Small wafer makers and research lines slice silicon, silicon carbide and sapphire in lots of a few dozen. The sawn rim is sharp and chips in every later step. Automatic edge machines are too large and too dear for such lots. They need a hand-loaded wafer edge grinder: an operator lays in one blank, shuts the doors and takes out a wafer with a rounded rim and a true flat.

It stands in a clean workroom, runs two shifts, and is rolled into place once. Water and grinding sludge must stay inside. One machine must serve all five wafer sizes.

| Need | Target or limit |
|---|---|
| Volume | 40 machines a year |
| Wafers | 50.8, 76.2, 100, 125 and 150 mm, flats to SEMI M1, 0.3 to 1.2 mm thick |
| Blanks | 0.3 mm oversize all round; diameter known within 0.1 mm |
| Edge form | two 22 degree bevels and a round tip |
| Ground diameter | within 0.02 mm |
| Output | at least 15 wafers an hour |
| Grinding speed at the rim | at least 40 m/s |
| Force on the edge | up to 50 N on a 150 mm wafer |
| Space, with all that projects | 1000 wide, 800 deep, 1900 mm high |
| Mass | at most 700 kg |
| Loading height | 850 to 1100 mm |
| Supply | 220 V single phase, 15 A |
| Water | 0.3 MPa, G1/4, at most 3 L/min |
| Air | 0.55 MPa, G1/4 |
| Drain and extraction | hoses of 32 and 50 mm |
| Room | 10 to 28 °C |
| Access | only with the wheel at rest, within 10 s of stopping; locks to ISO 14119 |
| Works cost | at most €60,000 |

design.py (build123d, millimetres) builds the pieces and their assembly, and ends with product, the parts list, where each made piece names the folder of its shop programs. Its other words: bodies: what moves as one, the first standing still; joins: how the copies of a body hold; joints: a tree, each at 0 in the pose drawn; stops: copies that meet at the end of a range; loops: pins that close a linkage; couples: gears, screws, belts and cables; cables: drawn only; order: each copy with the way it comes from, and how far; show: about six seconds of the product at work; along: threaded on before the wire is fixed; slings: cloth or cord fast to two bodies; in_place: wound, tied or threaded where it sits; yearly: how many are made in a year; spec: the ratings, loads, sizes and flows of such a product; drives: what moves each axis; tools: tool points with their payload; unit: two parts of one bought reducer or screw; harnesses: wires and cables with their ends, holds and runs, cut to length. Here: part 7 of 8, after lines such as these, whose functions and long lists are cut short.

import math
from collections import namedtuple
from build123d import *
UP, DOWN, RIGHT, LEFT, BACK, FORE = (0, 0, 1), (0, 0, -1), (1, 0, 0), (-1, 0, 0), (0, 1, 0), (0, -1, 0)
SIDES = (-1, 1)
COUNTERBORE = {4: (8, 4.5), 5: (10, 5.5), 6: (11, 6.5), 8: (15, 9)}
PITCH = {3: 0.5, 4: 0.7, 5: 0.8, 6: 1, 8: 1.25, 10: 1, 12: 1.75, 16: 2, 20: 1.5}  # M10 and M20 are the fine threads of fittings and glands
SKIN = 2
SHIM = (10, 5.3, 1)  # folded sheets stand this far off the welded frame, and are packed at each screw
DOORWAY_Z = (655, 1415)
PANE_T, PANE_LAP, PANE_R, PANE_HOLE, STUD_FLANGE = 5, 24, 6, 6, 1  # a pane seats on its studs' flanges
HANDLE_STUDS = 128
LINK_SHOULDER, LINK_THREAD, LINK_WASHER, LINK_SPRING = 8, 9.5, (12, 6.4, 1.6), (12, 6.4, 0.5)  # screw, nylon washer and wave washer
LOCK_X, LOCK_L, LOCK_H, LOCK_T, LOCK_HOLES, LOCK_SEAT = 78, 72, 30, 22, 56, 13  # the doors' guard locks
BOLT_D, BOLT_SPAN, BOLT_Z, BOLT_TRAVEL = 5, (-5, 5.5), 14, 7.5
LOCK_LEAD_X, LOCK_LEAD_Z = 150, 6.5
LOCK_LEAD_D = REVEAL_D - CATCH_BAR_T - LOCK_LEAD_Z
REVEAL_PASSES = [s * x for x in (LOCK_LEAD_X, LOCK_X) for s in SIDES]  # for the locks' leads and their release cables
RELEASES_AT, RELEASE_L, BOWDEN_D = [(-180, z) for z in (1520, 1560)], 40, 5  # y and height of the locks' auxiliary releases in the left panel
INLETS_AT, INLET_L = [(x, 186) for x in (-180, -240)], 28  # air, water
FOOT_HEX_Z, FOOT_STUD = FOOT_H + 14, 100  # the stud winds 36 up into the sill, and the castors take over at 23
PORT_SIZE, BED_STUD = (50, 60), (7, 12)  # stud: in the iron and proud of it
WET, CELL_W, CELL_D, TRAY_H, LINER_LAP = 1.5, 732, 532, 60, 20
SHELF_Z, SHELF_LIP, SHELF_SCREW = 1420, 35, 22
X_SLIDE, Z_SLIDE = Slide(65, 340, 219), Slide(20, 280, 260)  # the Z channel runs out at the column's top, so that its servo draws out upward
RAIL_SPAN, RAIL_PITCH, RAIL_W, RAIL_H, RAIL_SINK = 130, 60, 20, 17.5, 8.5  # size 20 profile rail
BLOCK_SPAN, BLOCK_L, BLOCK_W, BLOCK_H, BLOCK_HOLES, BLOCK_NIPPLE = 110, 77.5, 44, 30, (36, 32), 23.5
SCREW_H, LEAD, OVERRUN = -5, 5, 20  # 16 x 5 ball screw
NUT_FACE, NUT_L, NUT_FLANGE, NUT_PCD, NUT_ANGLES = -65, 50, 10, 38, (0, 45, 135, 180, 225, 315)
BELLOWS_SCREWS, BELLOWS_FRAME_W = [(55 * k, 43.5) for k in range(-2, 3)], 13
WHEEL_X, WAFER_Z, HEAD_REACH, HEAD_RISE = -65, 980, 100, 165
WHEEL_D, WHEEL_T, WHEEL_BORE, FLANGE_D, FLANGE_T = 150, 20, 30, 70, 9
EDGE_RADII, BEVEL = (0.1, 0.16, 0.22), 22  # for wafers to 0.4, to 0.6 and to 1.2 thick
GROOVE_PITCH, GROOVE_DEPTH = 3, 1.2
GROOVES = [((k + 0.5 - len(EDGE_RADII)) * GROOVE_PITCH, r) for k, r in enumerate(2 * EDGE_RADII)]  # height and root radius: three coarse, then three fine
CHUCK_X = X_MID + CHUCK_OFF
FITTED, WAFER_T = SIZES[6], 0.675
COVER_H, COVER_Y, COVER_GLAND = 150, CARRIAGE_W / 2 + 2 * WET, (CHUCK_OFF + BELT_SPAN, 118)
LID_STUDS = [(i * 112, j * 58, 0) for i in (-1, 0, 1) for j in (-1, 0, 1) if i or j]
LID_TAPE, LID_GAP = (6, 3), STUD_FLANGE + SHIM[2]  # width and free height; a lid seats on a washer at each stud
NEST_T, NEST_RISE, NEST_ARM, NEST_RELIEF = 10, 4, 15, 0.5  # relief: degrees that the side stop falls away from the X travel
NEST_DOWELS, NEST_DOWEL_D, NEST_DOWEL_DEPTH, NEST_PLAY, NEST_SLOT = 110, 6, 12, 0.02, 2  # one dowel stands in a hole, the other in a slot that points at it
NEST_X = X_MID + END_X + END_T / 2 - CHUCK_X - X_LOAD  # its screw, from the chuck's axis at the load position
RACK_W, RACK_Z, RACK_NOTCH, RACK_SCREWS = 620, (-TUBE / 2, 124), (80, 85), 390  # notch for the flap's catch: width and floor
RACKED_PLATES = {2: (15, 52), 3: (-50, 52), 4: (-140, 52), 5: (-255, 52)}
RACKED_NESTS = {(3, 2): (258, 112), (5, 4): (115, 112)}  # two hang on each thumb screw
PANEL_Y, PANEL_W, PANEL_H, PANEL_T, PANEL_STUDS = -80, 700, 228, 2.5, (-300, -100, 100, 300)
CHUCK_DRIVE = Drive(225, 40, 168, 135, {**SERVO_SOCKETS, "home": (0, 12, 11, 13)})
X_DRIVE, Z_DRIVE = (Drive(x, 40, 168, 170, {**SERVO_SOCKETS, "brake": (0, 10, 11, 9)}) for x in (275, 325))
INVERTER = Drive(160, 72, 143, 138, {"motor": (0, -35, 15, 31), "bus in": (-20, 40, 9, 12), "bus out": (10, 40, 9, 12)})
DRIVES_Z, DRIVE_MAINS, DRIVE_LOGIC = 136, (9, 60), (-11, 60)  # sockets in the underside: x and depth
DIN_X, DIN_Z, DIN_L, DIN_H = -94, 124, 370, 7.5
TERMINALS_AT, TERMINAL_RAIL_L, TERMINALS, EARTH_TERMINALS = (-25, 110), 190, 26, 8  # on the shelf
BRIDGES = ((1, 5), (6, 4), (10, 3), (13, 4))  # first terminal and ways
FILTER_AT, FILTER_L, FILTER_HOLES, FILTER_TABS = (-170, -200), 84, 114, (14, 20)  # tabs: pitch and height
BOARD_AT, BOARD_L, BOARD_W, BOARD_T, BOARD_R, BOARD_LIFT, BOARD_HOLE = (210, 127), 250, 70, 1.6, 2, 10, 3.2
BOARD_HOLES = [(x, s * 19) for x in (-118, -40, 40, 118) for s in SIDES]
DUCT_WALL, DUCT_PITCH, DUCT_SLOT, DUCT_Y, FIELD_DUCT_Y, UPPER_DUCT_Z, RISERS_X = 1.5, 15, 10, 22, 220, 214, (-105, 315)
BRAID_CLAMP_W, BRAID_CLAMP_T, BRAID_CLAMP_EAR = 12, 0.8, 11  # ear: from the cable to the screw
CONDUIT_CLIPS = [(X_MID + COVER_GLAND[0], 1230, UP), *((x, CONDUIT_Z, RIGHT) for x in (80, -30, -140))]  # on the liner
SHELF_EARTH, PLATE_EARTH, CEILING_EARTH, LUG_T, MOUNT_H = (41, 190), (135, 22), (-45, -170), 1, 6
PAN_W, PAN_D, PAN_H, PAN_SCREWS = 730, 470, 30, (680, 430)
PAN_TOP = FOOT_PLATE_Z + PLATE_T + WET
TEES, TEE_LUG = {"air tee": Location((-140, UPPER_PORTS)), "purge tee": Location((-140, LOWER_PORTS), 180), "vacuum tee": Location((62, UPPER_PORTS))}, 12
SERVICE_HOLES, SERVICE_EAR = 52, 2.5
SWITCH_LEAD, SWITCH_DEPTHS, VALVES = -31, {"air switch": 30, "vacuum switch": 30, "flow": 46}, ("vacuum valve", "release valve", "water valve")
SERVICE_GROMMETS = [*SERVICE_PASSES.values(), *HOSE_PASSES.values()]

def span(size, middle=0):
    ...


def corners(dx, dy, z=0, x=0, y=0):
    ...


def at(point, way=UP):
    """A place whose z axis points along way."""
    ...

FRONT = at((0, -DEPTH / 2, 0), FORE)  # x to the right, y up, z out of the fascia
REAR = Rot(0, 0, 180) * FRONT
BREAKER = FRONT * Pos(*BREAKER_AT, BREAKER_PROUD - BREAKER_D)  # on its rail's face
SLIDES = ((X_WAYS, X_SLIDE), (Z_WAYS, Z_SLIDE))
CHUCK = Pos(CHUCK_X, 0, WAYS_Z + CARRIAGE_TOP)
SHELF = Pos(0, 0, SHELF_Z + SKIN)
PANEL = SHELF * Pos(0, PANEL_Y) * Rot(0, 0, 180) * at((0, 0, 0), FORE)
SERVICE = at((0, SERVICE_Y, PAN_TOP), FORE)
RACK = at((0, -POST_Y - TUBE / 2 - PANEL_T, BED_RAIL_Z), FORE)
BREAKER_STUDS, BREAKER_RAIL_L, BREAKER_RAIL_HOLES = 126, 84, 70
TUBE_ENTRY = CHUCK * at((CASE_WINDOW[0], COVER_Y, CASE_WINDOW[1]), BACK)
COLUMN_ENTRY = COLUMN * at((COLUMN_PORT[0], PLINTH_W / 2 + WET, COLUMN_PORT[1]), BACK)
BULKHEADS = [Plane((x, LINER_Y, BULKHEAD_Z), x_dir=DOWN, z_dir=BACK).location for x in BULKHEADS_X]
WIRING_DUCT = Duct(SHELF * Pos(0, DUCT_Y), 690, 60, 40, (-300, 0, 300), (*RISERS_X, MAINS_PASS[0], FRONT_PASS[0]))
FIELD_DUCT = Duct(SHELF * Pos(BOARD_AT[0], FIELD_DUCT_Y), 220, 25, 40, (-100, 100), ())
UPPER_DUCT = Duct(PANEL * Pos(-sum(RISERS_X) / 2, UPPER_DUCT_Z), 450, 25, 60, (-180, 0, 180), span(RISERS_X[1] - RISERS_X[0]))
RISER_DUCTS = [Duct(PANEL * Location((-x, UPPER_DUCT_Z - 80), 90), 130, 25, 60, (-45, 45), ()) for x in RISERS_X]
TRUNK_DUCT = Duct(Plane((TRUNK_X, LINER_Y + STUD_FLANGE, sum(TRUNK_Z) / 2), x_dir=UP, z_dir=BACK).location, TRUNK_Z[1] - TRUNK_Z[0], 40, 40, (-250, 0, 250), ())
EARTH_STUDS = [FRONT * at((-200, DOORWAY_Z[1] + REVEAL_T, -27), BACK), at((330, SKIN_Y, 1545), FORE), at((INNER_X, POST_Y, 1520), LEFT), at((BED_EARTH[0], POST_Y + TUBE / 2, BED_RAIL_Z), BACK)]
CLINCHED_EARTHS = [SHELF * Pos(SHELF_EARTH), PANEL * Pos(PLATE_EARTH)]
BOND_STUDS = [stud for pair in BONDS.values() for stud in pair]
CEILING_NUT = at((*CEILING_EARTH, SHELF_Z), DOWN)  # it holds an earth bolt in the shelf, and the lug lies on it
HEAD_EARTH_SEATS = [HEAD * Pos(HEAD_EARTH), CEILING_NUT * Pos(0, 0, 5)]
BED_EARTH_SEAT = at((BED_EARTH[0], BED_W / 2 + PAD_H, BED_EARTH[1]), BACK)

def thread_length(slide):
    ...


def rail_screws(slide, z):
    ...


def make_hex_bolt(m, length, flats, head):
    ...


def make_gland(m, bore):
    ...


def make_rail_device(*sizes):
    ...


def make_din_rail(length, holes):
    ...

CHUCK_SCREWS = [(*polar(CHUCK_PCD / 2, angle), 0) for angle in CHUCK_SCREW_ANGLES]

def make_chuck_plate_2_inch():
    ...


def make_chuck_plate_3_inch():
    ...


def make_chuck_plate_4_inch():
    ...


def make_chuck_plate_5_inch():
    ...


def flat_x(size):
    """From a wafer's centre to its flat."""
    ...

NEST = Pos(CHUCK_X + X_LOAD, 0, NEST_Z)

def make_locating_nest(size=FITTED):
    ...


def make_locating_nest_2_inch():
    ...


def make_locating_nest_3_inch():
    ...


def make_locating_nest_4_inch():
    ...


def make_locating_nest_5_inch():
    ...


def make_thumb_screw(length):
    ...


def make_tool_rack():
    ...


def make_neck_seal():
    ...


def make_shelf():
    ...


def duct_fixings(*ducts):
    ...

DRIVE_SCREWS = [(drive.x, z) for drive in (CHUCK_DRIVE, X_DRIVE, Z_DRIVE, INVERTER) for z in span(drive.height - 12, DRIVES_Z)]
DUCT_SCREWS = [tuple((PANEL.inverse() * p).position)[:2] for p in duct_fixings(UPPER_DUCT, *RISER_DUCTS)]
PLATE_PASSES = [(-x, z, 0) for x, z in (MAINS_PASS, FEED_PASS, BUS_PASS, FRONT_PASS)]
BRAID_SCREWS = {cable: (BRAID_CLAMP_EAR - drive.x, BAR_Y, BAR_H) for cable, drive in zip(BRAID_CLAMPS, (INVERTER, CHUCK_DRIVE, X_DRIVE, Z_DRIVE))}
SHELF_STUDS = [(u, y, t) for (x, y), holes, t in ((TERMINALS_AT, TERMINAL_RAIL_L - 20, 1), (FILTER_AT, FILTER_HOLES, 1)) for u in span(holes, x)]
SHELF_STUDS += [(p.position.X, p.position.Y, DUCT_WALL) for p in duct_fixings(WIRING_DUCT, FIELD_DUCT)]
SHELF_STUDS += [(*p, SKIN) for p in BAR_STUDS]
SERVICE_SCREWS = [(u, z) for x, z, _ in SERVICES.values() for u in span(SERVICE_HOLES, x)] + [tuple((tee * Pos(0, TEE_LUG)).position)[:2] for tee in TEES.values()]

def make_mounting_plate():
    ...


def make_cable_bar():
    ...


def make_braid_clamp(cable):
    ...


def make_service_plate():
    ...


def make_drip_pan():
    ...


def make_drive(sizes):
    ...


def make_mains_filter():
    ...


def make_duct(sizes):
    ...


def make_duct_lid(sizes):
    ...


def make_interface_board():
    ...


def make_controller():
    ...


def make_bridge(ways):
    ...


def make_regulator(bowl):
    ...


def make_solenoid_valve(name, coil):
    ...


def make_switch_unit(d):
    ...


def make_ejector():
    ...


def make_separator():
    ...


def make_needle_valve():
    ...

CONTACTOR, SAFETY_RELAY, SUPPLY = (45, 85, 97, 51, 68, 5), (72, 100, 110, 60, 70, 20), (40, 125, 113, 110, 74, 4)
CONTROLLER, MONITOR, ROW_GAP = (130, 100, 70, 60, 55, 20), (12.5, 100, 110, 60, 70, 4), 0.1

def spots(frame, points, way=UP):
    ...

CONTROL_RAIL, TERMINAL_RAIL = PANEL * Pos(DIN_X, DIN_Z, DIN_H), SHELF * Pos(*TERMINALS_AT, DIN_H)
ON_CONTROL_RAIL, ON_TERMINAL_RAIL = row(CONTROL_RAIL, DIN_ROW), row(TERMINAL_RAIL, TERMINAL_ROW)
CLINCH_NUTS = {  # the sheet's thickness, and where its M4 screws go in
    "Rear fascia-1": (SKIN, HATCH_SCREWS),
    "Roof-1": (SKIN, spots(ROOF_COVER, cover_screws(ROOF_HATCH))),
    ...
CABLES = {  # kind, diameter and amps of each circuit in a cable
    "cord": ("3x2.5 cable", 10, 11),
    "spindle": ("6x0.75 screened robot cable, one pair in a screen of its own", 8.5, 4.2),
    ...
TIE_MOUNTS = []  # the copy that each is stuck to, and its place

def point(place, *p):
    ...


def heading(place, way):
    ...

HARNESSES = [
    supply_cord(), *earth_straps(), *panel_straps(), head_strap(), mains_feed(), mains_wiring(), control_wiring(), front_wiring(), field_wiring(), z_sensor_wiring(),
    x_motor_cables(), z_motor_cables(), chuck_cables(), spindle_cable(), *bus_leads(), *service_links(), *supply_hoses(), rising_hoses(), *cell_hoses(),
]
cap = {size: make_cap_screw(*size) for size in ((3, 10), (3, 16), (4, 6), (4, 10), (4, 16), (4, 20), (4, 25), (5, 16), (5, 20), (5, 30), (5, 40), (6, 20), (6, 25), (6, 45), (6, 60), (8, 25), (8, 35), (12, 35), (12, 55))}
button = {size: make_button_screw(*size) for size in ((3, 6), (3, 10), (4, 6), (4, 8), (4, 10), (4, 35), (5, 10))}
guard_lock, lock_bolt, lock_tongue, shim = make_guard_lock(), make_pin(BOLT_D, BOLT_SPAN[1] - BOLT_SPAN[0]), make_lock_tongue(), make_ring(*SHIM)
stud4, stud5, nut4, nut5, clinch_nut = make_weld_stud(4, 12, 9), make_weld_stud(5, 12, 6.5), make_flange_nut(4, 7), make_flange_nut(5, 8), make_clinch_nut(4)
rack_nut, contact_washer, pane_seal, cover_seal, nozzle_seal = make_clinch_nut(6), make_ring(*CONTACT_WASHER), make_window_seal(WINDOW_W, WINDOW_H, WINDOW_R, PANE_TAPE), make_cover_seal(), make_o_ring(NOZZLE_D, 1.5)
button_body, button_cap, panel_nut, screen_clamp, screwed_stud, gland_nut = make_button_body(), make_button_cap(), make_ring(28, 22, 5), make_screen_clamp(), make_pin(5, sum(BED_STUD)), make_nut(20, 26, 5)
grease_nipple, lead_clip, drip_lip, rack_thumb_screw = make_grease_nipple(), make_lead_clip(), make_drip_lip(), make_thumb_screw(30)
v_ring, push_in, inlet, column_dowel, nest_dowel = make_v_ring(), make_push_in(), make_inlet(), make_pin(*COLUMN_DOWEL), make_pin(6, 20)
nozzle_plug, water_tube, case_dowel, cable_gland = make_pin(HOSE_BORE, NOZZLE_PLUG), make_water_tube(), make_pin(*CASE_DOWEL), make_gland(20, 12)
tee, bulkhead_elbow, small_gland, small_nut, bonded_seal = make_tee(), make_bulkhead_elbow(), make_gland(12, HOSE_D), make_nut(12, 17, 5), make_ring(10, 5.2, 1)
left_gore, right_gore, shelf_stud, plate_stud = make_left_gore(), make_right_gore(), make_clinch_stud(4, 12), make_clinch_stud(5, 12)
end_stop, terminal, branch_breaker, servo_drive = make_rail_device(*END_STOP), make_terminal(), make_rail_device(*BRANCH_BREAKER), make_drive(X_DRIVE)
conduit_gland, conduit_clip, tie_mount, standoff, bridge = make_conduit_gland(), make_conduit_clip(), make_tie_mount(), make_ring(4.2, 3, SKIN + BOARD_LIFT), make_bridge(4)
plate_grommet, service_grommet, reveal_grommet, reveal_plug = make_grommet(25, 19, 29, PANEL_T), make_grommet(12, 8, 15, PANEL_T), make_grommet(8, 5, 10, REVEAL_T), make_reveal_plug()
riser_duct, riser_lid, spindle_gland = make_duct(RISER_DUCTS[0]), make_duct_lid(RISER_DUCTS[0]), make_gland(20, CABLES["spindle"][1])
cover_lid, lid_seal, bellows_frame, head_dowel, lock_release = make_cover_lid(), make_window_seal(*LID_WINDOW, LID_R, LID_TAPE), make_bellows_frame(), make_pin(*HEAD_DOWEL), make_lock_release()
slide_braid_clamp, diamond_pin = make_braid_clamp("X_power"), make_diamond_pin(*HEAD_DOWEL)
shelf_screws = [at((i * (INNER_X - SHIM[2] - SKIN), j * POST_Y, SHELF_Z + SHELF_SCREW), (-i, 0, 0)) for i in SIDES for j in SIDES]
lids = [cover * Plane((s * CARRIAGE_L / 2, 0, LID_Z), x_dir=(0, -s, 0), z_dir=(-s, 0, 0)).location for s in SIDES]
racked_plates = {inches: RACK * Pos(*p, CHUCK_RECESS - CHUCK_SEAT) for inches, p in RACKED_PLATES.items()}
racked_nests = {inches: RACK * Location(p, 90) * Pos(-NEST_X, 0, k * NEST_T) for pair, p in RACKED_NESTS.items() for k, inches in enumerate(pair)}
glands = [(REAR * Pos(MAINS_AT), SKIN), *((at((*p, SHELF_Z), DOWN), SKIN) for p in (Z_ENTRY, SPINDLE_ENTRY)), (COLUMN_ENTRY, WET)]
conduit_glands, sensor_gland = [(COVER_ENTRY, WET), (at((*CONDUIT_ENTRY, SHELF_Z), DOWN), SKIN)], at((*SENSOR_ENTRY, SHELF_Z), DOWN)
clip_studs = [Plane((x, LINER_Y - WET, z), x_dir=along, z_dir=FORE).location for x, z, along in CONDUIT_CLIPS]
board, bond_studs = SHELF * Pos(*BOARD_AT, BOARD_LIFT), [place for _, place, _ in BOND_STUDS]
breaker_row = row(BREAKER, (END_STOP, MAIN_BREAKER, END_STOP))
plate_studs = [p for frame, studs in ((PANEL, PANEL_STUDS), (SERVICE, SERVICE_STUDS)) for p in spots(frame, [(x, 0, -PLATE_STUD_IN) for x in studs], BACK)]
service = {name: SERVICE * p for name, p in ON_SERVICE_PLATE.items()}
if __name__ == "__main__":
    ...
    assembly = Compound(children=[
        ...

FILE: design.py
        CHUCK * Pos(0, 0, COVER_H) * make_neck_seal(),  # Cover V ring-1
        *[p * stud4 for lid in lids for p in spots(lid, LID_STUDS, DOWN)],  # Lid stud
        *[p * Pos(0, 0, STUD_FLANGE) * shim for lid in lids for p in spots(lid, LID_STUDS, DOWN)],  # Lid washer
        *[lid * lid_seal for lid in lids],  # Lid seal
        *[lid * Pos(0, 0, -LID_GAP) * cover_lid for lid in lids],  # Cover lid
        *[p * Pos(0, 0, LID_GAP + SKIN) * nut4 for lid in lids for p in spots(lid, LID_STUDS, DOWN)],  # Lid nut
        NEST * make_locating_nest(),  # Locating nest-1
        *[NEST * Pos(NEST_X, y, -11) * nest_dowel for y in span(NEST_DOWELS)],  # Nest dowel
        NEST * Pos(NEST_X, 0, NEST_T) * make_thumb_screw(20),  # Thumb screw-1
        RACK * make_tool_rack(),  # Tool rack-1
        *[RACK * Pos(x) * button[5, 10] for x in span(RACK_SCREWS)],  # Tool rack screw
        *[RACK * at((*p, -PANEL_T), DOWN) * rack_nut for p in RACKED_NESTS.values()],  # Rack nut
        racked_plates[2] * make_chuck_plate_2_inch(),  # Chuck plate 2 inch-1
        racked_plates[3] * make_chuck_plate_3_inch(),  # Chuck plate 3 inch-1
        racked_plates[4] * make_chuck_plate_4_inch(),  # Chuck plate 4 inch-1
        racked_plates[5] * make_chuck_plate_5_inch(),  # Chuck plate 5 inch-1
        *[p * Pos(CHUCK_SCREWS[0]) * Pos(0, 0, -COUNTERBORE[4][1]) * cap[4, 20] for p in racked_plates.values()],  # Stowing screw
        racked_nests[2] * make_locating_nest_2_inch(),  # Locating nest 2 inch-1
        racked_nests[3] * make_locating_nest_3_inch(),  # Locating nest 3 inch-1
        racked_nests[4] * make_locating_nest_4_inch(),  # Locating nest 4 inch-1
        racked_nests[5] * make_locating_nest_5_inch(),  # Locating nest 5 inch-1
        *[RACK * Pos(*p, 2 * NEST_T) * rack_thumb_screw for p in RACKED_NESTS.values()],  # Stowing thumb screw
        glands[0][0] * make_gland(20, CABLES["cord"][1]),  # Cord gland-1
        *[p * cable_gland for p in (glands[1][0], COLUMN_ENTRY)],  # Cable gland
        *[p * conduit_gland for p, _ in conduit_glands],  # Conduit gland
        *[p * at((0, 0, -t), DOWN) * gland_nut for p, t in conduit_glands + glands],  # Gland nut
        sensor_gland * small_gland,  # Sensor gland-1
        TUBE_ENTRY * small_gland,  # Tube gland-1
        sensor_gland * at((0, 0, -SKIN), DOWN) * small_nut,  # Sensor gland nut-1
        TUBE_ENTRY * at((0, 0, -WET), DOWN) * small_nut,  # Tube gland nut-1
        Pos(0, 0, SHELF_Z) * make_shelf(),  # Shelf-1
        *[p * button[5, 10] for p in shelf_screws],  # Shelf screw
        *[p * Pos(0, 0, -SKIN - SHIM[2]) * shim for p in shelf_screws],  # Shelf shim
        PANEL * make_mounting_plate(),  # Mounting plate-1
        *[p * Pos(0, 0, -SKIN) * plate_stud for p in plate_studs[: len(PANEL_STUDS)]],  # Plate stud
        *[p * stud5 for p in plate_studs[len(PANEL_STUDS) :]],  # Pan stud
        *[p * Pos(0, 0, PANEL_T) * nut5 for p in plate_studs],  # Plate nut
        *[PANEL * Pos(drive.x, DRIVES_Z) * servo_drive for drive in (X_DRIVE, Z_DRIVE)],  # Slide servo drive
        PANEL * Pos(CHUCK_DRIVE.x, DRIVES_Z) * make_drive(CHUCK_DRIVE),  # Chuck servo drive-1
        PANEL * Pos(INVERTER.x, DRIVES_Z) * make_drive(INVERTER),  # Spindle inverter-1
        *[PANEL * Pos(*p, 4) * button[4, 10] for p in DRIVE_SCREWS],  # Drive mounting screw

        CONTROL_RAIL * make_din_rail(DIN_L, DIN_L - 20),  # Control rail-1
        TERMINAL_RAIL * make_din_rail(TERMINAL_RAIL_L, TERMINAL_RAIL_L - 20),  # Terminal rail-1
        *[rail * Pos(x, 0, 1 - DIN_H) * button[4, 6] for rail, holes in ((BREAKER, BREAKER_RAIL_HOLES), (CONTROL_RAIL, DIN_L - 20)) for x in span(holes)],  # DIN rail screw
        *[places[k] * end_stop for places in (breaker_row, ON_CONTROL_RAIL, ON_TERMINAL_RAIL) for k in (0, -1)],  # Rail end clamp
        ON_CONTROL_RAIL[1] * make_controller(),  # Motion controller-1
        ON_CONTROL_RAIL[3] * make_rail_device(*SUPPLY),  # Power supply-1
        ON_CONTROL_RAIL[2] * make_rail_device(*SAFETY_RELAY),  # Safety relay-1
        ON_CONTROL_RAIL[4] * make_rail_device(*CONTACTOR),  # Contactor-1
        *[p * branch_breaker for p in ON_CONTROL_RAIL[5:8]],  # Branch breaker
        ON_CONTROL_RAIL[8] * make_rail_device(*MONITOR),  # Standstill monitor-1
        *[p * terminal for p in ON_TERMINAL_RAIL[1 : -1 - EARTH_TERMINALS]],  # Terminal
        *[p * terminal for p in ON_TERMINAL_RAIL[-1 - EARTH_TERMINALS : -1]],  # Earth terminal
        ON_TERMINAL_RAIL[BRIDGES[0][0]] * make_bridge(BRIDGES[0][1]),  # Five-way bridge-1
        *[ON_TERMINAL_RAIL[first] * bridge for first, _ in BRIDGES[1::2]],  # Four-way bridge
        ON_TERMINAL_RAIL[BRIDGES[2][0]] * make_bridge(BRIDGES[2][1]),  # Three-way bridge-1
        SHELF * Pos(FILTER_AT) * make_mains_filter(),  # Mains filter-1
        WIRING_DUCT.place * make_duct(WIRING_DUCT),  # Wiring duct-1
        WIRING_DUCT.place * make_duct_lid(WIRING_DUCT),  # Wiring duct lid-1
        SHELF * make_cable_bar(),  # Cable bar-1
        SHELF * Pos(BRAID_SCREWS["spindle"]) * make_braid_clamp("spindle"),  # Spindle braid clamp-1
        SHELF * Pos(BRAID_SCREWS["C_power"]) * make_braid_clamp("C_power"),  # Chuck braid clamp-1
        *[SHELF * Pos(BRAID_SCREWS[cable]) * slide_braid_clamp for cable in ("X_power", "Z_power")],  # Slide braid clamp
        *[p * Pos(0, 0, 2 * BRAID_CLAMP_T) * button[4, 8] for p in spots(SHELF, BRAID_SCREWS.values())],  # Braid clamp screw
        FIELD_DUCT.place * make_duct(FIELD_DUCT),  # Field duct-1
        FIELD_DUCT.place * make_duct_lid(FIELD_DUCT),  # Field duct lid-1
        UPPER_DUCT.place * make_duct(UPPER_DUCT),  # Upper duct-1
        UPPER_DUCT.place * make_duct_lid(UPPER_DUCT),  # Upper duct lid-1
        *[duct.place * riser_duct for duct in RISER_DUCTS],  # Riser duct
        *[duct.place * riser_lid for duct in RISER_DUCTS],  # Riser duct lid
        TRUNK_DUCT.place * make_duct(TRUNK_DUCT),  # Trunk duct-1
        TRUNK_DUCT.place * make_duct_lid(TRUNK_DUCT),  # Trunk duct lid-1
        *[PANEL * Pos(*p, DUCT_WALL) * button[4, 6] for p in DUCT_SCREWS],  # Duct screw
        *[p * stud4 for p in [q * Pos(0, 0, -STUD_FLANGE) for q in duct_fixings(TRUNK_DUCT)] + clip_studs],  # Liner stud
        *[p * Pos(0, 0, DUCT_WALL) * nut4 for p in duct_fixings(TRUNK_DUCT)],  # Trunk nut
        *[p * Pos(0, 0, STUD_FLANGE) * conduit_clip for p in clip_studs],  # Conduit clip
        board * make_interface_board(),  # Interface board-1
        *[board * Pos(*p, -SKIN - BOARD_LIFT) * standoff for p in BOARD_HOLES],  # Board standoff
        *[board * Pos(*p, BOARD_T) * button[3, 6] for p in BOARD_HOLES],  # Board screw
        *[p * plate_grommet for p in spots(PANEL, PLATE_PASSES)],  # Plate grommet
        *[SERVICE * Pos(p) * service_grommet for p in SERVICE_GROMMETS],  # Service grommet
        *[FRONT * at((x, DOORWAY_Z[1], -LOCK_LEAD_D), FORE) * reveal_grommet for x in REVEAL_PASSES],  # Reveal grommet
        *[FRONT * at((x, DOORWAY_Z[0], -LOCK_LEAD_D), BACK) * reveal_plug for x in REVEAL_PASSES],  # Reveal plug
        *[p * tie_mount for _, p in TIE_MOUNTS],  # Tie mount
        *[p * stud5 for p in EARTH_STUDS + bond_studs],  # Earth stud
        *[p * Pos(0, 0, -t) * plate_stud for p, t in zip(CLINCHED_EARTHS, (SKIN, PANEL_T))],  # Clinched earth stud
        *[p * Pos(0, 0, z + LUG_T) * nut5 for places, z in ((EARTH_STUDS, STUD_FLANGE), ([*CLINCHED_EARTHS, BED_EARTH_SEAT], 0), (bond_studs, STUD_FLANGE), (HEAD_EARTH_SEATS, 0), ([CEILING_NUT], -LUG_T)) for p in places],  # Earth nut
        BED_EARTH_SEAT * Pos(0, 0, -BED_STUD[0]) * screwed_stud,  # Bed earth stud-1
        HEAD_EARTH_SEATS[0] * Pos(0, 0, -BED_STUD[0]) * screwed_stud,  # Head earth stud-1
        SHELF * Pos(CEILING_EARTH) * make_hex_bolt(5, 16, 8, 3.5),  # Earth bolt-1
        *[SHELF * Pos(x, y, -SKIN) * shelf_stud for x, y, _ in SHELF_STUDS],  # Shelf stud
        *[p * nut4 for p in spots(SHELF, SHELF_STUDS)],  # Shelf nut
        Pos(0, 0, PAN_TOP - WET) * make_drip_pan(),  # Drip pan-1
        *[Pos(p) * button[5, 10] for p in corners(*PAN_SCREWS, PAN_TOP)],  # Drip pan screw
        SERVICE * make_service_plate(),  # Service plate-1
        service["filter"] * make_regulator(90),  # Filter regulator-1
        service["purge"] * make_regulator(0),  # Purge regulator-1
        *[service[name] * make_solenoid_valve(name, 22) for name in ("vacuum valve", "release valve")],  # Air valve
        service["water valve"] * make_solenoid_valve("water valve", 30),  # Water valve-1
        service["air switch"] * make_switch_unit(SWITCH_DEPTHS["air switch"]),  # Pressure switch-1
        service["vacuum switch"] * make_switch_unit(SWITCH_DEPTHS["vacuum switch"]),  # Vacuum switch-1
        service["flow"] * make_switch_unit(SWITCH_DEPTHS["flow"]),  # Flow switch-1
        service["ejector"] * make_ejector(),  # Ejector-1
        service["separator"] * make_separator(),  # Water separator-1
        *[service[name] * make_needle_valve() for name in ("needle", "throttle")],  # Needle valve
        *[SERVICE * p * tee for p in TEES.values()],  # Tee
        *[p * bulkhead_elbow for p in BULKHEADS],  # Bulkhead elbow
        *[p * at((0, 0, -WET), DOWN) * small_nut for p in BULKHEADS],  # Bulkhead nut
        *[SERVICE * Pos(*p, SERVICE_EAR) * button[4, 8] for p in SERVICE_SCREWS],  # Service screw
        *[REAR * Pos(p) * inlet for p in INLETS_AT],  # Inlet union
        *[REAR * at((*p, -SKIN), DOWN) * gland_nut for p in INLETS_AT],  # Inlet nut
    ])


# ---------------------------------------------------------------- product

IVORY, DARK_GREY, FRAME_GREY, MACHINE_GREY = "#dcdcd3 paint", "#555354 paint", "#c9c9c2 paint", "#7d8489 paint"
SHEET, STEEL, INOX, ALLOY, IRON = "steel DC01", "mild steel S235", "stainless steel 304", "aluminium 6061-T6", "cast iron GJL-300"


def made(material, finish, *names):
    return {name: {"folder": name.lower().replace(" ", "_"), "material": material, "finish": finish} for name in names}


def standard(size, *names, **more):
    return {name: {"bought": size, **more} for name in names}


def wet(size, *names):
    return standard(size, *names, material=INOX, finish="stainless steel")


def unit(sold_as, material, finish, grams, *threads, **more):
    return {"bought": sold_as, "material": material, "finish": finish, "grams": grams, **({"threads": [t for group in threads for t in group]} if threads else {}), **more}


def thread(d, depth, points=((0, 0, 0),), way=DOWN, pitch=None, male=False, **more):
    return [{"male": male, "d": d, "pitch": pitch or PITCH[d], "from": list(p), "to": list(Vector(p) + Vector(way) * depth), **more} for p in points]


def each(name, last, first=1):
    return [f"{name}-{k}" for k in range(first, last + 1)]


def share(name, n, k):
    """The k-th set of n copies."""
    return each(name, n * (k + 1), n * k + 1)


def one(*names):
    return [f"{name}-1" for name in names]


def locators(name):
    """A round dowel places the piece, and a diamond pin sets its angle."""
    return one(f"{name} dowel", f"{name} diamond pin")


def joined(how, first, *others):
    return [[first, other, how] for other in others]


def put(copies, way=UP, travel=60):
    return {"put": [copies] if isinstance(copies, str) else copies, "from": list(way), "travel": travel}


def lead(copies, *path):
    return {"put": [copies] if isinstance(copies, str) else copies, "path": [list(p) for p in path]}


def group(name, first, *steps):
    return {"group": name, "steps": [{"put": [first] if isinstance(first, str) else first}, *steps]}


def joint(name, kind, place, on="frame", moves=None, **more):
    return {"name": name, "type": kind, "on": on, "moves": moves or name, "at": list(place.position), "axis": [round(v, 6) for v in place.z_axis.direction], **more}


def against(way):
    return tuple(-v for v in way)


def mounts_on(copy, *ways):
    """The tie mounts on a copy, or those of them that face these ways."""
    return [f"Tie mount-{k}" for k, (host, place) in enumerate(TIE_MOUNTS, 1) if host == copy and (not ways or tuple(heading(place, UP)) in ways)]


def nuts_in(*sheets):
    hosts = [sheet for sheet, (_, places) in CLINCH_NUTS.items() for _ in places]
    return [f"Clinch nut-{k}" for k, host in enumerate(hosts, 1) if host in sheets]


def studs_on(*hosts):
    return [put(f"Earth stud-{k}", heading(place, UP)) for k, (host, place, _) in enumerate(BOND_STUDS, len(EARTH_STUDS) + 1) if host in hosts]


def stuck_on(*hosts):
    return [put(f"Tie mount-{k}", heading(place, UP), 100) for k, (host, place) in enumerate(TIE_MOUNTS, 1) if host in hosts]


def carriage_copies(axis, k):
    return [f"{axis} carriage-1", f"{axis} ball nut-1", *each(f"{axis} rail block", 4), f"Nut holder-{k + 1}", f"Sensor dog-{k + 1}", *share("Nut flange screw", 6, k), *share("Carriage screw", 16, k),
            *share("Grease nipple", 5, k), *share("Holder screw", 2, k), *share("Dog screw", 2, k), *share("Shield screw", 4, k),
            *[copy for j in (4 * k, 4 * k + 2) for copy in (f"Bellows frame-{j + 1}", *share("Bellows screw", len(BELLOWS_SCREWS), j))]]


def screw_copies(axis, k):
    return [f"{axis} ball screw-1", f"{axis} servo shaft-1", f"Coupling-{k + 1}", f"Fixed support bearing-{k + 1}", f"Free support bearing-{k + 1}"]


def slide_steps(axis, k, out, along, screws, ends):
    n, places = k + 1, rail_screws(SLIDES[k][1], 0)

    def blocks_run(side):
        return {f"{axis} rail block-{j}": [v * (side * 85 - x * 0.28) for v in along] for j, (x, _, _) in enumerate(corners(BLOCK_SPAN, RAIL_SPAN), 1)}

    return [
        *[put([f"{axis} rail-{r}", f"{axis} rail block-{r}", f"{axis} rail block-{r + 2}"], out) for r in (1, 2)],
        *[{**put([screw for screw, p in zip(screws, places) if (p[0] > 0) == (s > 0)], out), "aside": blocks_run(-s)} for s in SIDES],
        group(f"{axis} motor", f"Motor bracket-{n}", put(one(f"{axis} servo", f"{axis} servo shaft"), along), put(share("Servo screw", 4, k), along, 160)),
        group(f"{axis} drive", one(f"{axis} ball screw", f"{axis} ball nut"), put(f"Nut holder-{n}", against(along), 160), put(share("Nut flange screw", 6, k), along, 160),
              put([f"Fixed support-{n}", f"Fixed support bearing-{n}"], along), put([f"Free support-{n}", f"Free support bearing-{n}"], against(along)),
              put(f"Coupling-{n}", along), put(f"@{axis} motor", along)),
        put(f"@{axis} drive", out, 100),
        put(share("Support screw", 6, k) + share("Motor bracket screw", 4, k), out, 100),
        put(share("Buffer pin", 2, k) + share("Position sensor", 3, k) + [f"Lead clip-{n}"], out, 80),
        put(share("Buffer", 2, k) + share("Sensor screw", 3, k) + [f"Lead clip screw-{n}"], out, 80),
        *[lead(nipples, [8 * v for v in way], [60 * v for v in out]) for nipples, way in ((share("Grease nipple", 5, k)[:3], against(along)), (share("Grease nipple", 5, k)[3:], along))],
        group(f"{axis} carriage", f"{axis} carriage-1", put(f"Sensor dog-{n}", against(out)), put(share("Dog screw", 2, k), out)),
        put(f"@{axis} carriage", out),
        put(share("Carriage screw", 16, k) + share("Holder screw", 2, k), out),
        put(ends, out),
        put(share("End plate screw", 4, k), out, 80),
        put(share("Way bellows", 2, k), out, 90),
        put(share("Bellows frame", 4, k), out, 90),
        *[put(share("Bellows screw", len(BELLOWS_SCREWS), 4 * k + j), way, 11) for j, way in enumerate((against(along), along, along, against(along)))],
    ]


def door_copies(door, k):
    return [door, *(f"{name}-{k + 1}" for name in ("Pane seal", "Window pane", "Pane frame", "Drip lip", "Door lug", "Lock tongue")), *(f"{name}-{2 * k + 1}" for name in STAY_STACK),
            *share("Pane stud", 8, k), *share("Pane nut", 8, k), *share("Tongue screw", 2, k), *leaf_copies(k)]


def leaf_copies(k):
    return [f"Flush handle-{k + 1}", f"Strike-{k + 1}", *share("Handle nut", 2, k), *share("Pivot sleeve", 2, k), *share("Pivot bush", 2, k)]


def leaf_steps(k, ends, *welded):
    return [put([*share("Pivot sleeve", 2, k), f"Strike-{k + 1}", *welded], BACK), *[put(b, way) for b, way in zip(share("Pivot bush", 2, k), ends)], put(f"Flush handle-{k + 1}", FORE), put(share("Handle nut", 2, k), BACK)]


def hang_door(side, n):
    return {**put(f"@{side} door", FORE), "aside": {f"Guard lock bolt-{n}": [0, 0, BOLT_TRAVEL]}}


def door_group(name, door, k):
    return group(name, door, *leaf_steps(k, (DOWN, UP), f"Drip lip-{k + 1}", f"Door lug-{k + 1}", *share("Pane stud", 8, k)), *[put(f"{name}-{k + 1}", BACK) for name in ("Pane seal", "Window pane", "Pane frame")],
                 put(share("Pane nut", 8, k), BACK), put(f"Lock tongue-{k + 1}", BACK), put(share("Tongue screw", 2, k), BACK))


CASTOR = "low swivel castor with brake, 65 x 36 nylon, plate 80 x 68, 250 kg"
SPONGE_STRIP = "self-adhesive soft sponge strip 14 x 6, 8 kPa"
TOUCH_PANEL = "touch panel 7 inch, cut-out 192 x 138, 24 V 6 W"
EMERGENCY_STOP = "emergency stop button 22 mm, 40 mm low head, twist release, 2 NC"
KEY_SWITCH = "metal key switch 22 mm, 2 positions, maintained, changeover contact"
PUSH_BUTTON = "flat metal push button 22 mm, momentary, changeover contact, lit 24 V"
GUARD_LOCK = "guard locking switch 72 x 30 x 22, 1000 N, spring locks, solenoid 24 V 5 W or a Bowden wire releases, two channels, IP67, cable entry and screw terminals"
BREAKER_2P = "circuit breaker 2-pole C16 400 V"
AXIAL_FAN = "axial fan with brushless motor, 60 x 25, 24 V 2 W, 38 m3/h"
FIXED_SUPPORT, FREE_SUPPORT = "fixed bearing block with lock nut, journal 12, 60 x 43", "floating bearing block, journal 10, 60 x 43"
SMALL_SERVO = "AC servo motor with plain shaft, flange 40, 230 V 100 W, 3000 rpm"
SPINDLE_MOTOR = "frameless spindle motor 80 x 50, 0.75 kW, 6000 rpm, 220 V, with thermistor"
REDUCER = "strain wave reducer, hollow unit 17, 100 to 1, 24 N m, bore 19"
UNION = "rotary union for vacuum, M10 x 1, bore 5, on its own bearings, with torque fork"
B7006, B7005 = "angular contact bearing 7006, 30 x 55 x 13, 15 deg, P4", "angular contact bearing 7005, 25 x 47 x 12, 15 deg, P4"
BARREL = thread(22, 14, pitch=1.5, male=True)
M20_NUT = thread(20, 5, way=UP, pitch=1.5)
LEAVES, DOOR_SIDES = one("Left door", "Right door", "Service flap"), {-1: "left", 1: "right"}
STAY_STACK = [f"Door stay {name}" for name in ("washer", "bush", "wave washer", "screw")]
ALL_TERMINALS = each("Terminal", TERMINALS - EARTH_TERMINALS) + each("Earth terminal", EARTH_TERMINALS)
TERMINAL_BRIDGES = ["Five-way bridge-1", "Four-way bridge-1", "Three-way bridge-1", "Four-way bridge-2"]
X_RAIL_SCREWS, Z_RAIL_SCREWS = (len(rail_screws(slide, 0)) for _, slide in SLIDES)
CHANGE_PLATES, CHANGE_NESTS = [f"Chuck plate {inches} inch" for inches in RACKED_PLATES], {inches: f"Locating nest {inches} inch" for inches in RACKED_PLATES}
BOND_NUTS, HEAD_EARTH_NUTS = each("Earth nut", 13, 8), each("Earth nut", 16, 14)
SHELF_NUTS = each("Shelf nut", len(SHELF_STUDS))
TRUNK_STUDS = each("Liner stud", len(TRUNK_DUCT.holes))
CLIP_STUDS = each("Liner stud", len(TRUNK_STUDS) + len(CONDUIT_CLIPS), len(TRUNK_STUDS) + 1)
# The X slide's place with the wafer's rim, and the middle of its flat, at the root of a groove. The controller keeps the wheel outside
# the fitted plate's outline at each angle of the chuck, once all three axes are homed; the rest of the stroke serves the smaller plates, down to -57.1 at the flat of a 2 inch wafer.
# It also keeps Z within the grooves while X is fed in, and stops X at the load position, where the wafer meets the nest. The nest stand is set to the chuck
# with a master disc. The recipe holds the lot's diameter and width over the flat, and X stops with the chuck's axis under the blank's centre.
# Sideways, a blank that is 0.1 off its diameter lies 0.05 off the axis, and a refitted nest 0.04 at most.
INFEED, FLAT_INFEED = (WHEEL_X + WHEEL_D / 2 - GROOVE_DEPTH + reach - CHUCK_X for reach in (FITTED.wafer / 2, flat_x(FITTED)))
COARSE_Z, FINE_Z = (WAFER_T / 2 - z for z, r in GROOVES if r == EDGE_RADII[-1])


def once_round(start, spin=0):
    """The chuck turns once from start, and X follows the flat; the wheel turns spin times as fast."""
    return [{"move": {"chuck": start + turn, "x axis": x, "wheel": spin * (start + turn), "fan": 11 * (start + turn)}, "seconds": seconds, "steady": True}
            for turn, x, seconds in ((165, INFEED, 0.6), (180, FLAT_INFEED, 0.15), (195, INFEED, 0.15), (360, INFEED, 0.6))]


def release_cable(lock, release):
    """From the top of a guard lock through the reveal, and over the shelf's lip to its release; it is hooked in there through the roof hatch."""
    start, finish = point(lock, 0, LOCK_H / 2, LOCK_LEAD_Z), point(release, 0, 0, -RELEASE_L)
    way = ((start, UP), (Vector(start.X, start.Y, SHELF_Z + SHELF_LIP), UP), (Vector(start.X - 150, finish.Y, finish.Z), LEFT), (finish, LEFT))
    return {"d": BOWDEN_D, "finish": "black plastic", "through": [["frame", list(p), list(along)] for p, along in way]}


def slide_units(axis, slide, motor, grams):
    guide, screw = f"profile rail and carriage 20, standard, {slide.rail} long, 17.8 kN", f"ground ball screw and nut 16 x 5, C3, thread {thread_length(slide):g} long, 13.5 kN"
    return {
        f"{axis} rail": unit(guide, "bearing steel", "ground steel", round(2.21 * slide.rail)),
        f"{axis} rail block": unit(guide, "bearing steel", "ground steel", 300, thread(5, 6, corners(*BLOCK_HOLES, BLOCK_H)), thread(6, 8, [(BLOCK_L / 2, 0, BLOCK_NIPPLE)], LEFT)),
        f"{axis} ball screw": unit(screw, "bearing steel", "bright steel", round(1.45 * thread_length(slide) + 45), thread(16, thread_length(slide), way=UP, pitch=LEAD, male=True), thread(12, 14, [(0, 0, -22)], pitch=1, male=True)),
        f"{axis} ball nut": unit(screw, "bearing steel", "grey steel", 220, thread(16, NUT_L, [(0, 0, -NUT_FLANGE)], UP, LEAD)),
        f"{axis} servo": unit(motor, "aluminium and steel", "black paint", grams[0]),
        f"{axis} servo shaft": unit(motor, "steel C45", "steel", grams[1]),
    }


# Supplies
#   220 V single phase, 15 A: cord 3 x 2.5, rear gland, terminals, main breaker C16, mains filter, three branch breakers.
#   Branch 1 (C4): power supply, 24 V 5 A. Branches 2 (C10, inverter) and 3 (C6, servo drives) and their neutral pass the contactor.
#   24 V, 4 A in all, by the interface board's fuses: control 2 A, drives' logic and Z brake 3 A, front 1 A, sensors and buttons 1 A.
#   Earth: terminals to filter, supply, drives, shelf, mounting plate, both fascias and frame; frame to bed, side panels and roof; shelf to spindle housing.
#   Serrated washers earth the four covers. Doors and flap carry nothing electric, and shut off no mains terminal.
# Loads, their drive or input, and their cable
#   Spindle motor 0.75 kW: inverter; 6 x 0.75 screened, the thermistor's pair in a screen of its own, in a free bow under the shelf for the Z travel.
#   X and Z servos 400 W: slide servo drives; 4 x 0.75 screened and encoder cable. Z brake 24 V 7 W, on without power: its drive, 2 x 0.34.
#   Chuck servo 100 W: its drive; 4 x 0.5 screened and encoder cable, in a conduit that hangs to the carriage cover for the X travel.
#   Chuck home sensor: the chuck drive's home input, 3 x 0.14, in the same conduit.
#   The four motor cables' screens are earthed all round at both ends: by a clamp on the cable bar, and by the servo's metal plug or the spindle's EMC gland.
#   Emergency stop (4 x 0.5), two guard locks (6 x 0.14), key switch and start button (both sides of their changeover contacts): safety relay.
#   Standstill monitor: it reads the spindle motor's own voltage at the inverter's plug (3 x 0.5), and tells the safety relay on two channels.
#   Three lit buttons (4 x 0.5), six position sensors, pressure, vacuum, flow and level switches (3 x 0.14): interface board, controller inputs.
#   Two air valves and the water valve: controller outputs, interface board, 2 x 0.5. Fan 2 W, touch panel 6 W, power lamp: front fuse, 2 x 0.5.
#   Bus, screened Cat5e: controller to touch panel; controller to inverter, chuck, X and Z drives in a line.
# Safety
#   Springs hold both doors locked, also without power. The inverter brakes the wheel in about 5 s; the safety relay lifts the bolts only
#   when the inverter's torque is safely off and the monitor reports standstill. While a door is unlocked, all four drives have their
#   torque off on two channels and the Z brake is on; their mains stays on.
#   Without power, a triangular key in the left panel lifts each bolt by a Bowden cable (ISO 14119); the lock's contacts open with it.
#   Set-up mode (key): with a door open the wheel stays safely off. Slides and chuck move only while the start button is held,
#   and their drives keep them to a safe 2 m/min and 5 rpm.
#   Emergency stop: the servos lose their torque at once; after the wheel's braking time the inverter does, and the contactor drops,
#   watched by its mirror contact. Controller, encoders and vacuum valve stay on.
# Air, vacuum and water, in PU tube 6 x 4
#   Air 5.5 bar: inlet, filter regulator, pressure switch; then vacuum valve and ejector, throttle and release valve, and purge regulator to the wheel head's air ring.
#   Vacuum: chuck plate, shaft, rotary union, water separator, vacuum switch, ejector, whose non-return valve keeps the wafer on if air or power fails.
#   The release valve lets throttled air into it to free the wafer.
#   Water 3 bar, 2 L/min: inlet, water valve, needle valve, flow switch, both tubes of the spindle housing, twelve jets of 9 m/s; splash tray, strainer, drain.
#   The wheel turns anticlockwise from above, so that the cut throws its spray to the back and tightens the left-hand wheel nut. If the tray fills to its level switch, the water valve shuts.
product = {
    "name": "Wafer edge grinder for 2 to 6 inch wafers",
    "yearly": 40,
    "pieces": {
        **made(STEEL, FRAME_GREY, "Post", "Sill", "Base rail", "Side rail", "Bed rail", "Roof rail", "Foot plate", "Bed pad"),
        **made(SHEET, IVORY, "Front fascia", "Rear fascia", "Left gore", "Right gore", "Left panel", "Right panel", "Roof", "Roof cover", "Upper rear cover", "Middle rear cover", "Lower rear cover", "Fascia bracket", "Door reveal", "Flap reveal", "Flap lintel", "Catch bar"),
        **made(SHEET, DARK_GREY, "Left door", "Right door", "Drip lip", "Service flap"),
        **made(STEEL, DARK_GREY, "Strike", "Pivot sleeve", "Door lug", "Flap brace"),
        **made("structural steel S355", DARK_GREY, "Flap stay"),
        **made(STEEL, IVORY, "Pivot plate", "Reveal lug"),
        **made("PC", "#1c1f23 plastic", "Window pane"),
        **made("galvanised steel DX51D", "zinc steel", "Breaker bracket", "Mounting plate", "Service plate", "Cable bar", "Tool rack"),
        **made(INOX, "stainless steel", "Pane frame", "Catch plate", "Splash tray", "Tray collar", "Chamber liner", "Exhaust stub", "Drain spigot", "Shelf", "Drip pan", "Side shield", "Carriage cover", "Cover end"),
        **made(INOX, "stainless steel", "Hood top", "Hood band", "Front nozzle", "Rear nozzle", "Water tube", "Nose cap", "Air ring", "Seal cover", "Outer flinger", "Wheel flange", "Top cap"),
        **made(INOX, "stainless steel", "Chuck housing", "Seal cap", "Drive flange", "Door stay", "Sill apron", "Column cover", "Front way guard", "Rear way guard", "Column cap", "Cover lid", "Bellows frame"),
        **made("stainless steel 420", "ground steel", "Wheel shaft", "Chuck shaft", "Chuck plate", *CHANGE_PLATES, "Inner flinger"),
        **made(IRON, MACHINE_GREY, "Bed", "Column"),
        **made(IRON, "nickel", "Spindle housing"),
        **made("steel C45", "nickel", "X carriage", "Z carriage", "Nut holder", "Motor bracket", "Sensor dog"),
        **made("alloy steel 42CrMo4", "ground steel", "Inner spacer", "Outer spacer"),
        **made("alloy steel 42CrMo4", "zinc steel", "Pivot screw"),
        **made(ALLOY, "aluminium", "Bellows plate", "Nest stand", "Gear case", "Motor plate", "Reducer pulley"),
        **made(ALLOY, "aluminium", "Locating nest", *CHANGE_NESTS.values()),
        **made("acetal (POM)", "white plastic", "Splash skirt"),
        **made("FR4", "green plastic", "Interface board"),
        **standard("ISO4762 M3x10", "Drive flange screw"),
        **standard("ISO4762 M3x16", "Reducer screw", "Pulley screw"),
        **standard("ISO4762 M4x6", "Index screw"),
        **standard("ISO4762 M4x10", "Chuck servo screw"),
        **wet("ISO4762 M4x16", "Seal cap screw"),
        **wet("ISO4762 M4x20", "Chuck plate screw", "Stowing screw", "Guard lock screw"),
        **wet("ISO4762 M4x25", "Dog screw"),
        **standard("ISO4762 M5x16", "Servo screw", "Motor plate screw"),
        **standard("ISO4762 M5x20", "Rail screw", "Nut flange screw", "Chuck housing screw"),
        **standard("ISO4762 M5x30", "Union screw"),
        **wet("ISO4762 M5x20", "Carriage screw", "Top cap screw"),
        **wet("ISO4762 M5x40", "Nose screw"),
        **standard("ISO4762 M6x20", "Motor bracket screw"),
        **standard("ISO4762 M6x25", "Gear case screw"),
        **standard("ISO4762 M6x45", "Support screw"),
        **wet("ISO4762 M6x60", "End plate screw"),
        **standard("ISO4762 M8x35", "Stay screw"),
        **wet("ISO4762 M8x25", "Holder screw"),
        **wet("ISO4762 M8x35", "Spindle housing screw"),
        **standard("ISO4762 M12x35", "Bed bolt"),
        **wet("ISO4762 M12x55", "Column bolt"),
        **standard("ISO7380 M3x6", "Board screw"),
        **standard("ISO7380 M3x10", "Sensor screw"),
        **standard("ISO7380 M4x6", "Catch plate screw", "DIN rail screw", "Duct screw"),
        **wet("ISO7380 M4x8", "Rear cover screw", "Roof cover screw", "Catch screw", "Shield screw", "Service screw", "Lead clip screw", "Braid clamp screw", "Column cover screw", "Column cap screw", "Way guard screw"),
        **standard("ISO7380 M4x10", "Drive mounting screw"),
        **wet("ISO7380 M4x10", "Tongue screw", "Bellows screw"),
        **standard("ISO7380 M4x35", "Fan screw", finish="blackened steel"),
        **standard("ISO7380 M5x10", "Side panel screw", "Roof screw", "Fascia screw", "Shelf screw"),
        **wet("ISO7380 M5x10", "Tray screw", "Hood screw", "Drip pan screw", "Tool rack screw"),
        **wet("ISO4017 M5x16", "Earth bolt"),
        **standard("ISO4017 M8x12", "Castor bolt"),
        **standard("ISO4026 M3x6", "Pulley set screw"),
        **standard("ISO4026 M4x5", "Key set screw"),
        **standard("ISO4035 M16", "Foot lock nut", finish="blackened steel"),
        **standard("ISO7040 M8", "Stay nut"),
        **standard("NYLON M8", "Friction washer"),
        **standard("DIN137 M8", "Wave washer"),  # wave washers are drawn flat
        **standard("NYLON M6", "Door stay washer"),
        **standard("ISO7089 M5", "Panel shim", "Shelf shim"),
        **wet("ISO7089 M5", "Lid washer"),
        **wet("DIN137 M6", "Door stay wave washer"),
        **standard("CLINCH M4", "Clinch nut"),
        **standard("CLINCH M6", "Rack nut"),
        **wet("ISO2338 8x40", "Column dowel"),
        **wet("ISO2338 8x30", "Head dowel"),
        **wet("ISO2338 6x20", "Nest dowel", "Gear case dowel"),
        **wet("ISO2338 4x8", "Nozzle plug"),
        **standard("ORING 60x3", "Nose O ring", material="rubber FKM"),
        **standard("ORING 25x2", "Chuck O ring", material="rubber FKM"),
        **standard("ORING 34x2", "Skirt O ring", material="rubber FKM"),
        **standard("ORING 80x2", "Top cap O ring", material="rubber FKM"),
        **standard("ORING 6x1.5", "Nozzle O ring", material="rubber FKM"),
        "Contact washer": unit("serrated lock washer for M4, 8 x 0.5, stainless A2", INOX, "stainless steel", 0.15),  # drawn flat, without its teeth
        "Breaker stud": unit("large-flange weld stud M4 x 12 for thin sheet, flange 9, steel 4.8", STEEL, "steel", 1.6, thread(4, 11, [(0, 0, 12)], male=True)),
        # Clinched parts of the hardened grades, which are sold for stainless sheet: the studs to HRB 92, the standoffs to HRB 88
        **standard("STUD M4x12", "Shelf stud", material="hardened stainless steel A286", finish="stainless steel"),
        **standard("STUD M5x12", "Plate stud", "Clinched earth stud", material="hardened stainless steel A286", finish="stainless steel"),
        **standard("STANDOFF M3x12", "Board standoff", material="hardened stainless steel 416", finish="stainless steel"),
        **dict.fromkeys(("Pane stud", "Liner stud", "Lid stud"), unit("large-flange weld stud M4 x 12 for thin sheet, flange 9, stainless A2", INOX, "stainless steel", 1.6, thread(4, 11, [(0, 0, 12)], male=True))),
        "Earth stud": unit("weld stud M5 x 12, ISO 13918 PT, steel 4.8", STEEL, "copper", 2, thread(5, 11, [(0, 0, 12)], male=True)),
        **dict.fromkeys(("Bed earth stud", "Head earth stud"), unit("screw-in stud M5 x 12, stainless A2", INOX, "stainless steel", 2.4, thread(5, sum(BED_STUD), way=UP, male=True))),
        "Pan stud": unit("weld stud M5 x 12, ISO 13918 PT, stainless A2", INOX, "stainless steel", 2, thread(5, 11, [(0, 0, 12)], male=True)),
        **dict.fromkeys(("Pane nut", "Handle nut", "Breaker nut", "Fan nut", "Shelf nut", "Trunk nut", "Lid nut"), unit("flange nut M4, stainless A2", INOX, "stainless steel", 1.1, thread(4, 4, way=UP))),
        **dict.fromkeys(("Plate nut", "Earth nut"), unit("flange nut M5, stainless A2", INOX, "stainless steel", 1.8, thread(5, 5, way=UP))),
        "Door seal": unit(SPONGE_STRIP, "EPDM foam", "black rubber", 6),
        "Cover end seal": unit(SPONGE_STRIP, "EPDM foam", "black rubber", 2.5),
        "Pane seal": unit("self-adhesive foam glazing tape 6 x 1.5", "EPDM foam", "black rubber", 2),
        "Lid seal": unit("self-adhesive closed-cell foam tape 6 x 3", "EPDM foam", "black rubber", 1.6),
        "Doorway seal": unit("self-adhesive sponge strip 10 x 10", "EPDM foam", "black rubber", 38),
        "Meeting seal": unit("self-adhesive hollow sealing strip 12 x 2.8, flocked", "rubber EPDM", "black rubber", 12),
        "Door stay screw": unit("shoulder screw 6 x 8, M5, stainless A2", INOX, "stainless steel", 5.8, thread(5, LINK_THREAD, male=True)),
        "Door stay bush": unit("flanged plastic bush 6 x 8 x 5.1", "acetal (POM)", "black plastic", 0.4),
        "Pivot bush": unit("flanged plastic bush 6 x 8 x 12", "acetal (POM)", "black plastic", 0.6),
        "Stay spacer": unit("nylon spacer 16 x 8.4 x 6", "PA6", "white plastic", 1),
        "Levelling foot": unit("steel levelling foot M16 x 100, base 85, 1500 kg", "steel C45", "#4b4b4b paint", 1150, thread(16, FOOT_STUD, [(0, 0, FOOT_HEX_Z + FOOT_STUD)], male=True)),
        "Castor plate": unit(CASTOR, "zinc steel", "#4b4b4b paint", 240),
        "Castor fork": unit(CASTOR, "zinc steel", "#4b4b4b paint", 380),
        "Castor wheel": unit(CASTOR, "PA6", "#4b4b4b plastic", 140),
        "Flush handle": unit("flush pull 145 x 44, die-cast zinc, two M4 studs", "zinc", "#8b8d8f paint", 130, thread(4, 8, [(x, 0, 0) for x in span(HANDLE_STUDS)], male=True)),
        "Magnetic catch": unit("round magnetic catch 18 x 30, M4, 25 N", "ferrite magnet in stainless steel", "stainless steel", 30, thread(4, 9, way=UP)),
        "Guard lock": unit(GUARD_LOCK, "PBT-GF30", "red plastic", 120),
        "Guard lock bolt": unit(GUARD_LOCK, "stainless steel 420", "stainless steel", 1.6),
        "Lock tongue": unit("straight actuator for a guard lock, stainless", INOX, "stainless steel", 23),
        "Lock release": unit("remote auxiliary release for a guard lock, triangular key, M22 x 1.5, with Bowden cable", "zinc", "chrome", 65, BARREL),
        "Touch panel": unit(TOUCH_PANEL, "PC-ABS V0", "#d9dadd plastic", 640),
        "Touch screen": unit(TOUCH_PANEL, "glass", "#505050 plastic", 70),
        "Touch panel clamp": unit("hook-in mounting clip with M4 jack screw", "zinc steel", "zinc steel", 8),
        "Power lamp": unit("flat signal lamp 22 mm, LED 24 V, teal", "PC", "#6fb3b1 plastic", 16, BARREL),
        "Stop disc": unit("yellow backing disc 60 x 22.3", "PC", "#ece21c plastic", 3),
        "Emergency stop body": unit(EMERGENCY_STOP, "PA6", "#ece21c plastic", 14, BARREL),
        "Emergency stop head": unit(EMERGENCY_STOP, "PA6", "#f25c60 plastic", 14),
        "Emergency stop contacts": unit(EMERGENCY_STOP, "PA6", "grey plastic", 28),

        "Key switch body": unit(KEY_SWITCH, "zinc", "chrome", 45, BARREL),
        "Key switch collar": unit(KEY_SWITCH, "zinc", "#48484a paint", 10),
        "Key switch cylinder": unit(KEY_SWITCH, "brass", "chrome", 18),
        "Button body": unit(PUSH_BUTTON, "aluminium", "aluminium", 22, BARREL),
        "Start button": unit(PUSH_BUTTON, "PC", "#7fdf92 plastic", 2),
        "Stop button": unit(PUSH_BUTTON, "PC", "#f23558 plastic", 2),
        "Vacuum button": unit(PUSH_BUTTON, "PC", "#2ba6de plastic", 2),
        **dict.fromkeys(("Panel nut", "Release nut"), unit("ring nut M22 x 1.5", "PA6", "black plastic", 2, thread(22, 5, way=UP, pitch=1.5))),
        "Main breaker": unit(BREAKER_2P, "PA6-GF30 V0", "#dededf plastic", 190),
        "Breaker lever": unit(BREAKER_2P, "PA6-GF30 V0", "#1668b8 plastic", 6),
        "Fan frame": unit(AXIAL_FAN, "PBT-GF30", "black plastic", 42),
        "Fan rotor": unit(AXIAL_FAN, "PBT-GF30", "black plastic", 20),
        "Fan guard": unit("wire finger guard 60", "zinc steel", "chrome", 12),
        "Drain hose": unit("moulded elbow hose 32 x 3", "rubber EPDM", "black rubber", 120),
        "Hose clip": unit("worm drive hose clip 32 to 50", INOX, "stainless steel", 18),
        "Drain outlet": unit("bulkhead hose connector 32, M33 x 2", "PVC", "grey plastic", 36, thread(33, 14, pitch=2, male=True)),
        "Drain nut": unit("back nut M33 x 2", "PVC", "grey plastic", 7, thread(33, 8, way=UP, pitch=2)),
        **slide_units("X", X_SLIDE, "AC servo motor with plain shaft, flange 60, 230 V 400 W, 3000 rpm", (1170, 130)),
        **slide_units("Z", Z_SLIDE, "AC servo motor with plain shaft and 24 V brake, flange 60, 230 V 400 W, 3000 rpm", (1400, 160)),
        "Fixed support": unit(FIXED_SUPPORT, "steel C45", "blackened steel", 361),
        "Fixed support bearing": unit(FIXED_SUPPORT, "bearing steel", "ground steel", 39, thread(12, 10, [(0, 0, -24)], pitch=1)),
        "Free support": unit(FREE_SUPPORT, "steel C45", "blackened steel", 258),
        "Free support bearing": unit(FREE_SUPPORT, "bearing steel", "ground steel", 20),
        "Coupling": unit("bellows coupling 4.5 N m, 32 x 40, clamp hubs, bores 10 and 14", "aluminium hubs, stainless steel bellows", "aluminium", 58),
        "Buffer": unit("polyurethane stop buffer 18 x 11.6 x 14, 90 Shore A", "rubber PU", "yellow plastic", 2.4),
        "Buffer pin": unit("hardened dowel pin ISO 8734, 12 m6 x 35", "bearing steel 100Cr6", "ground steel", 31),
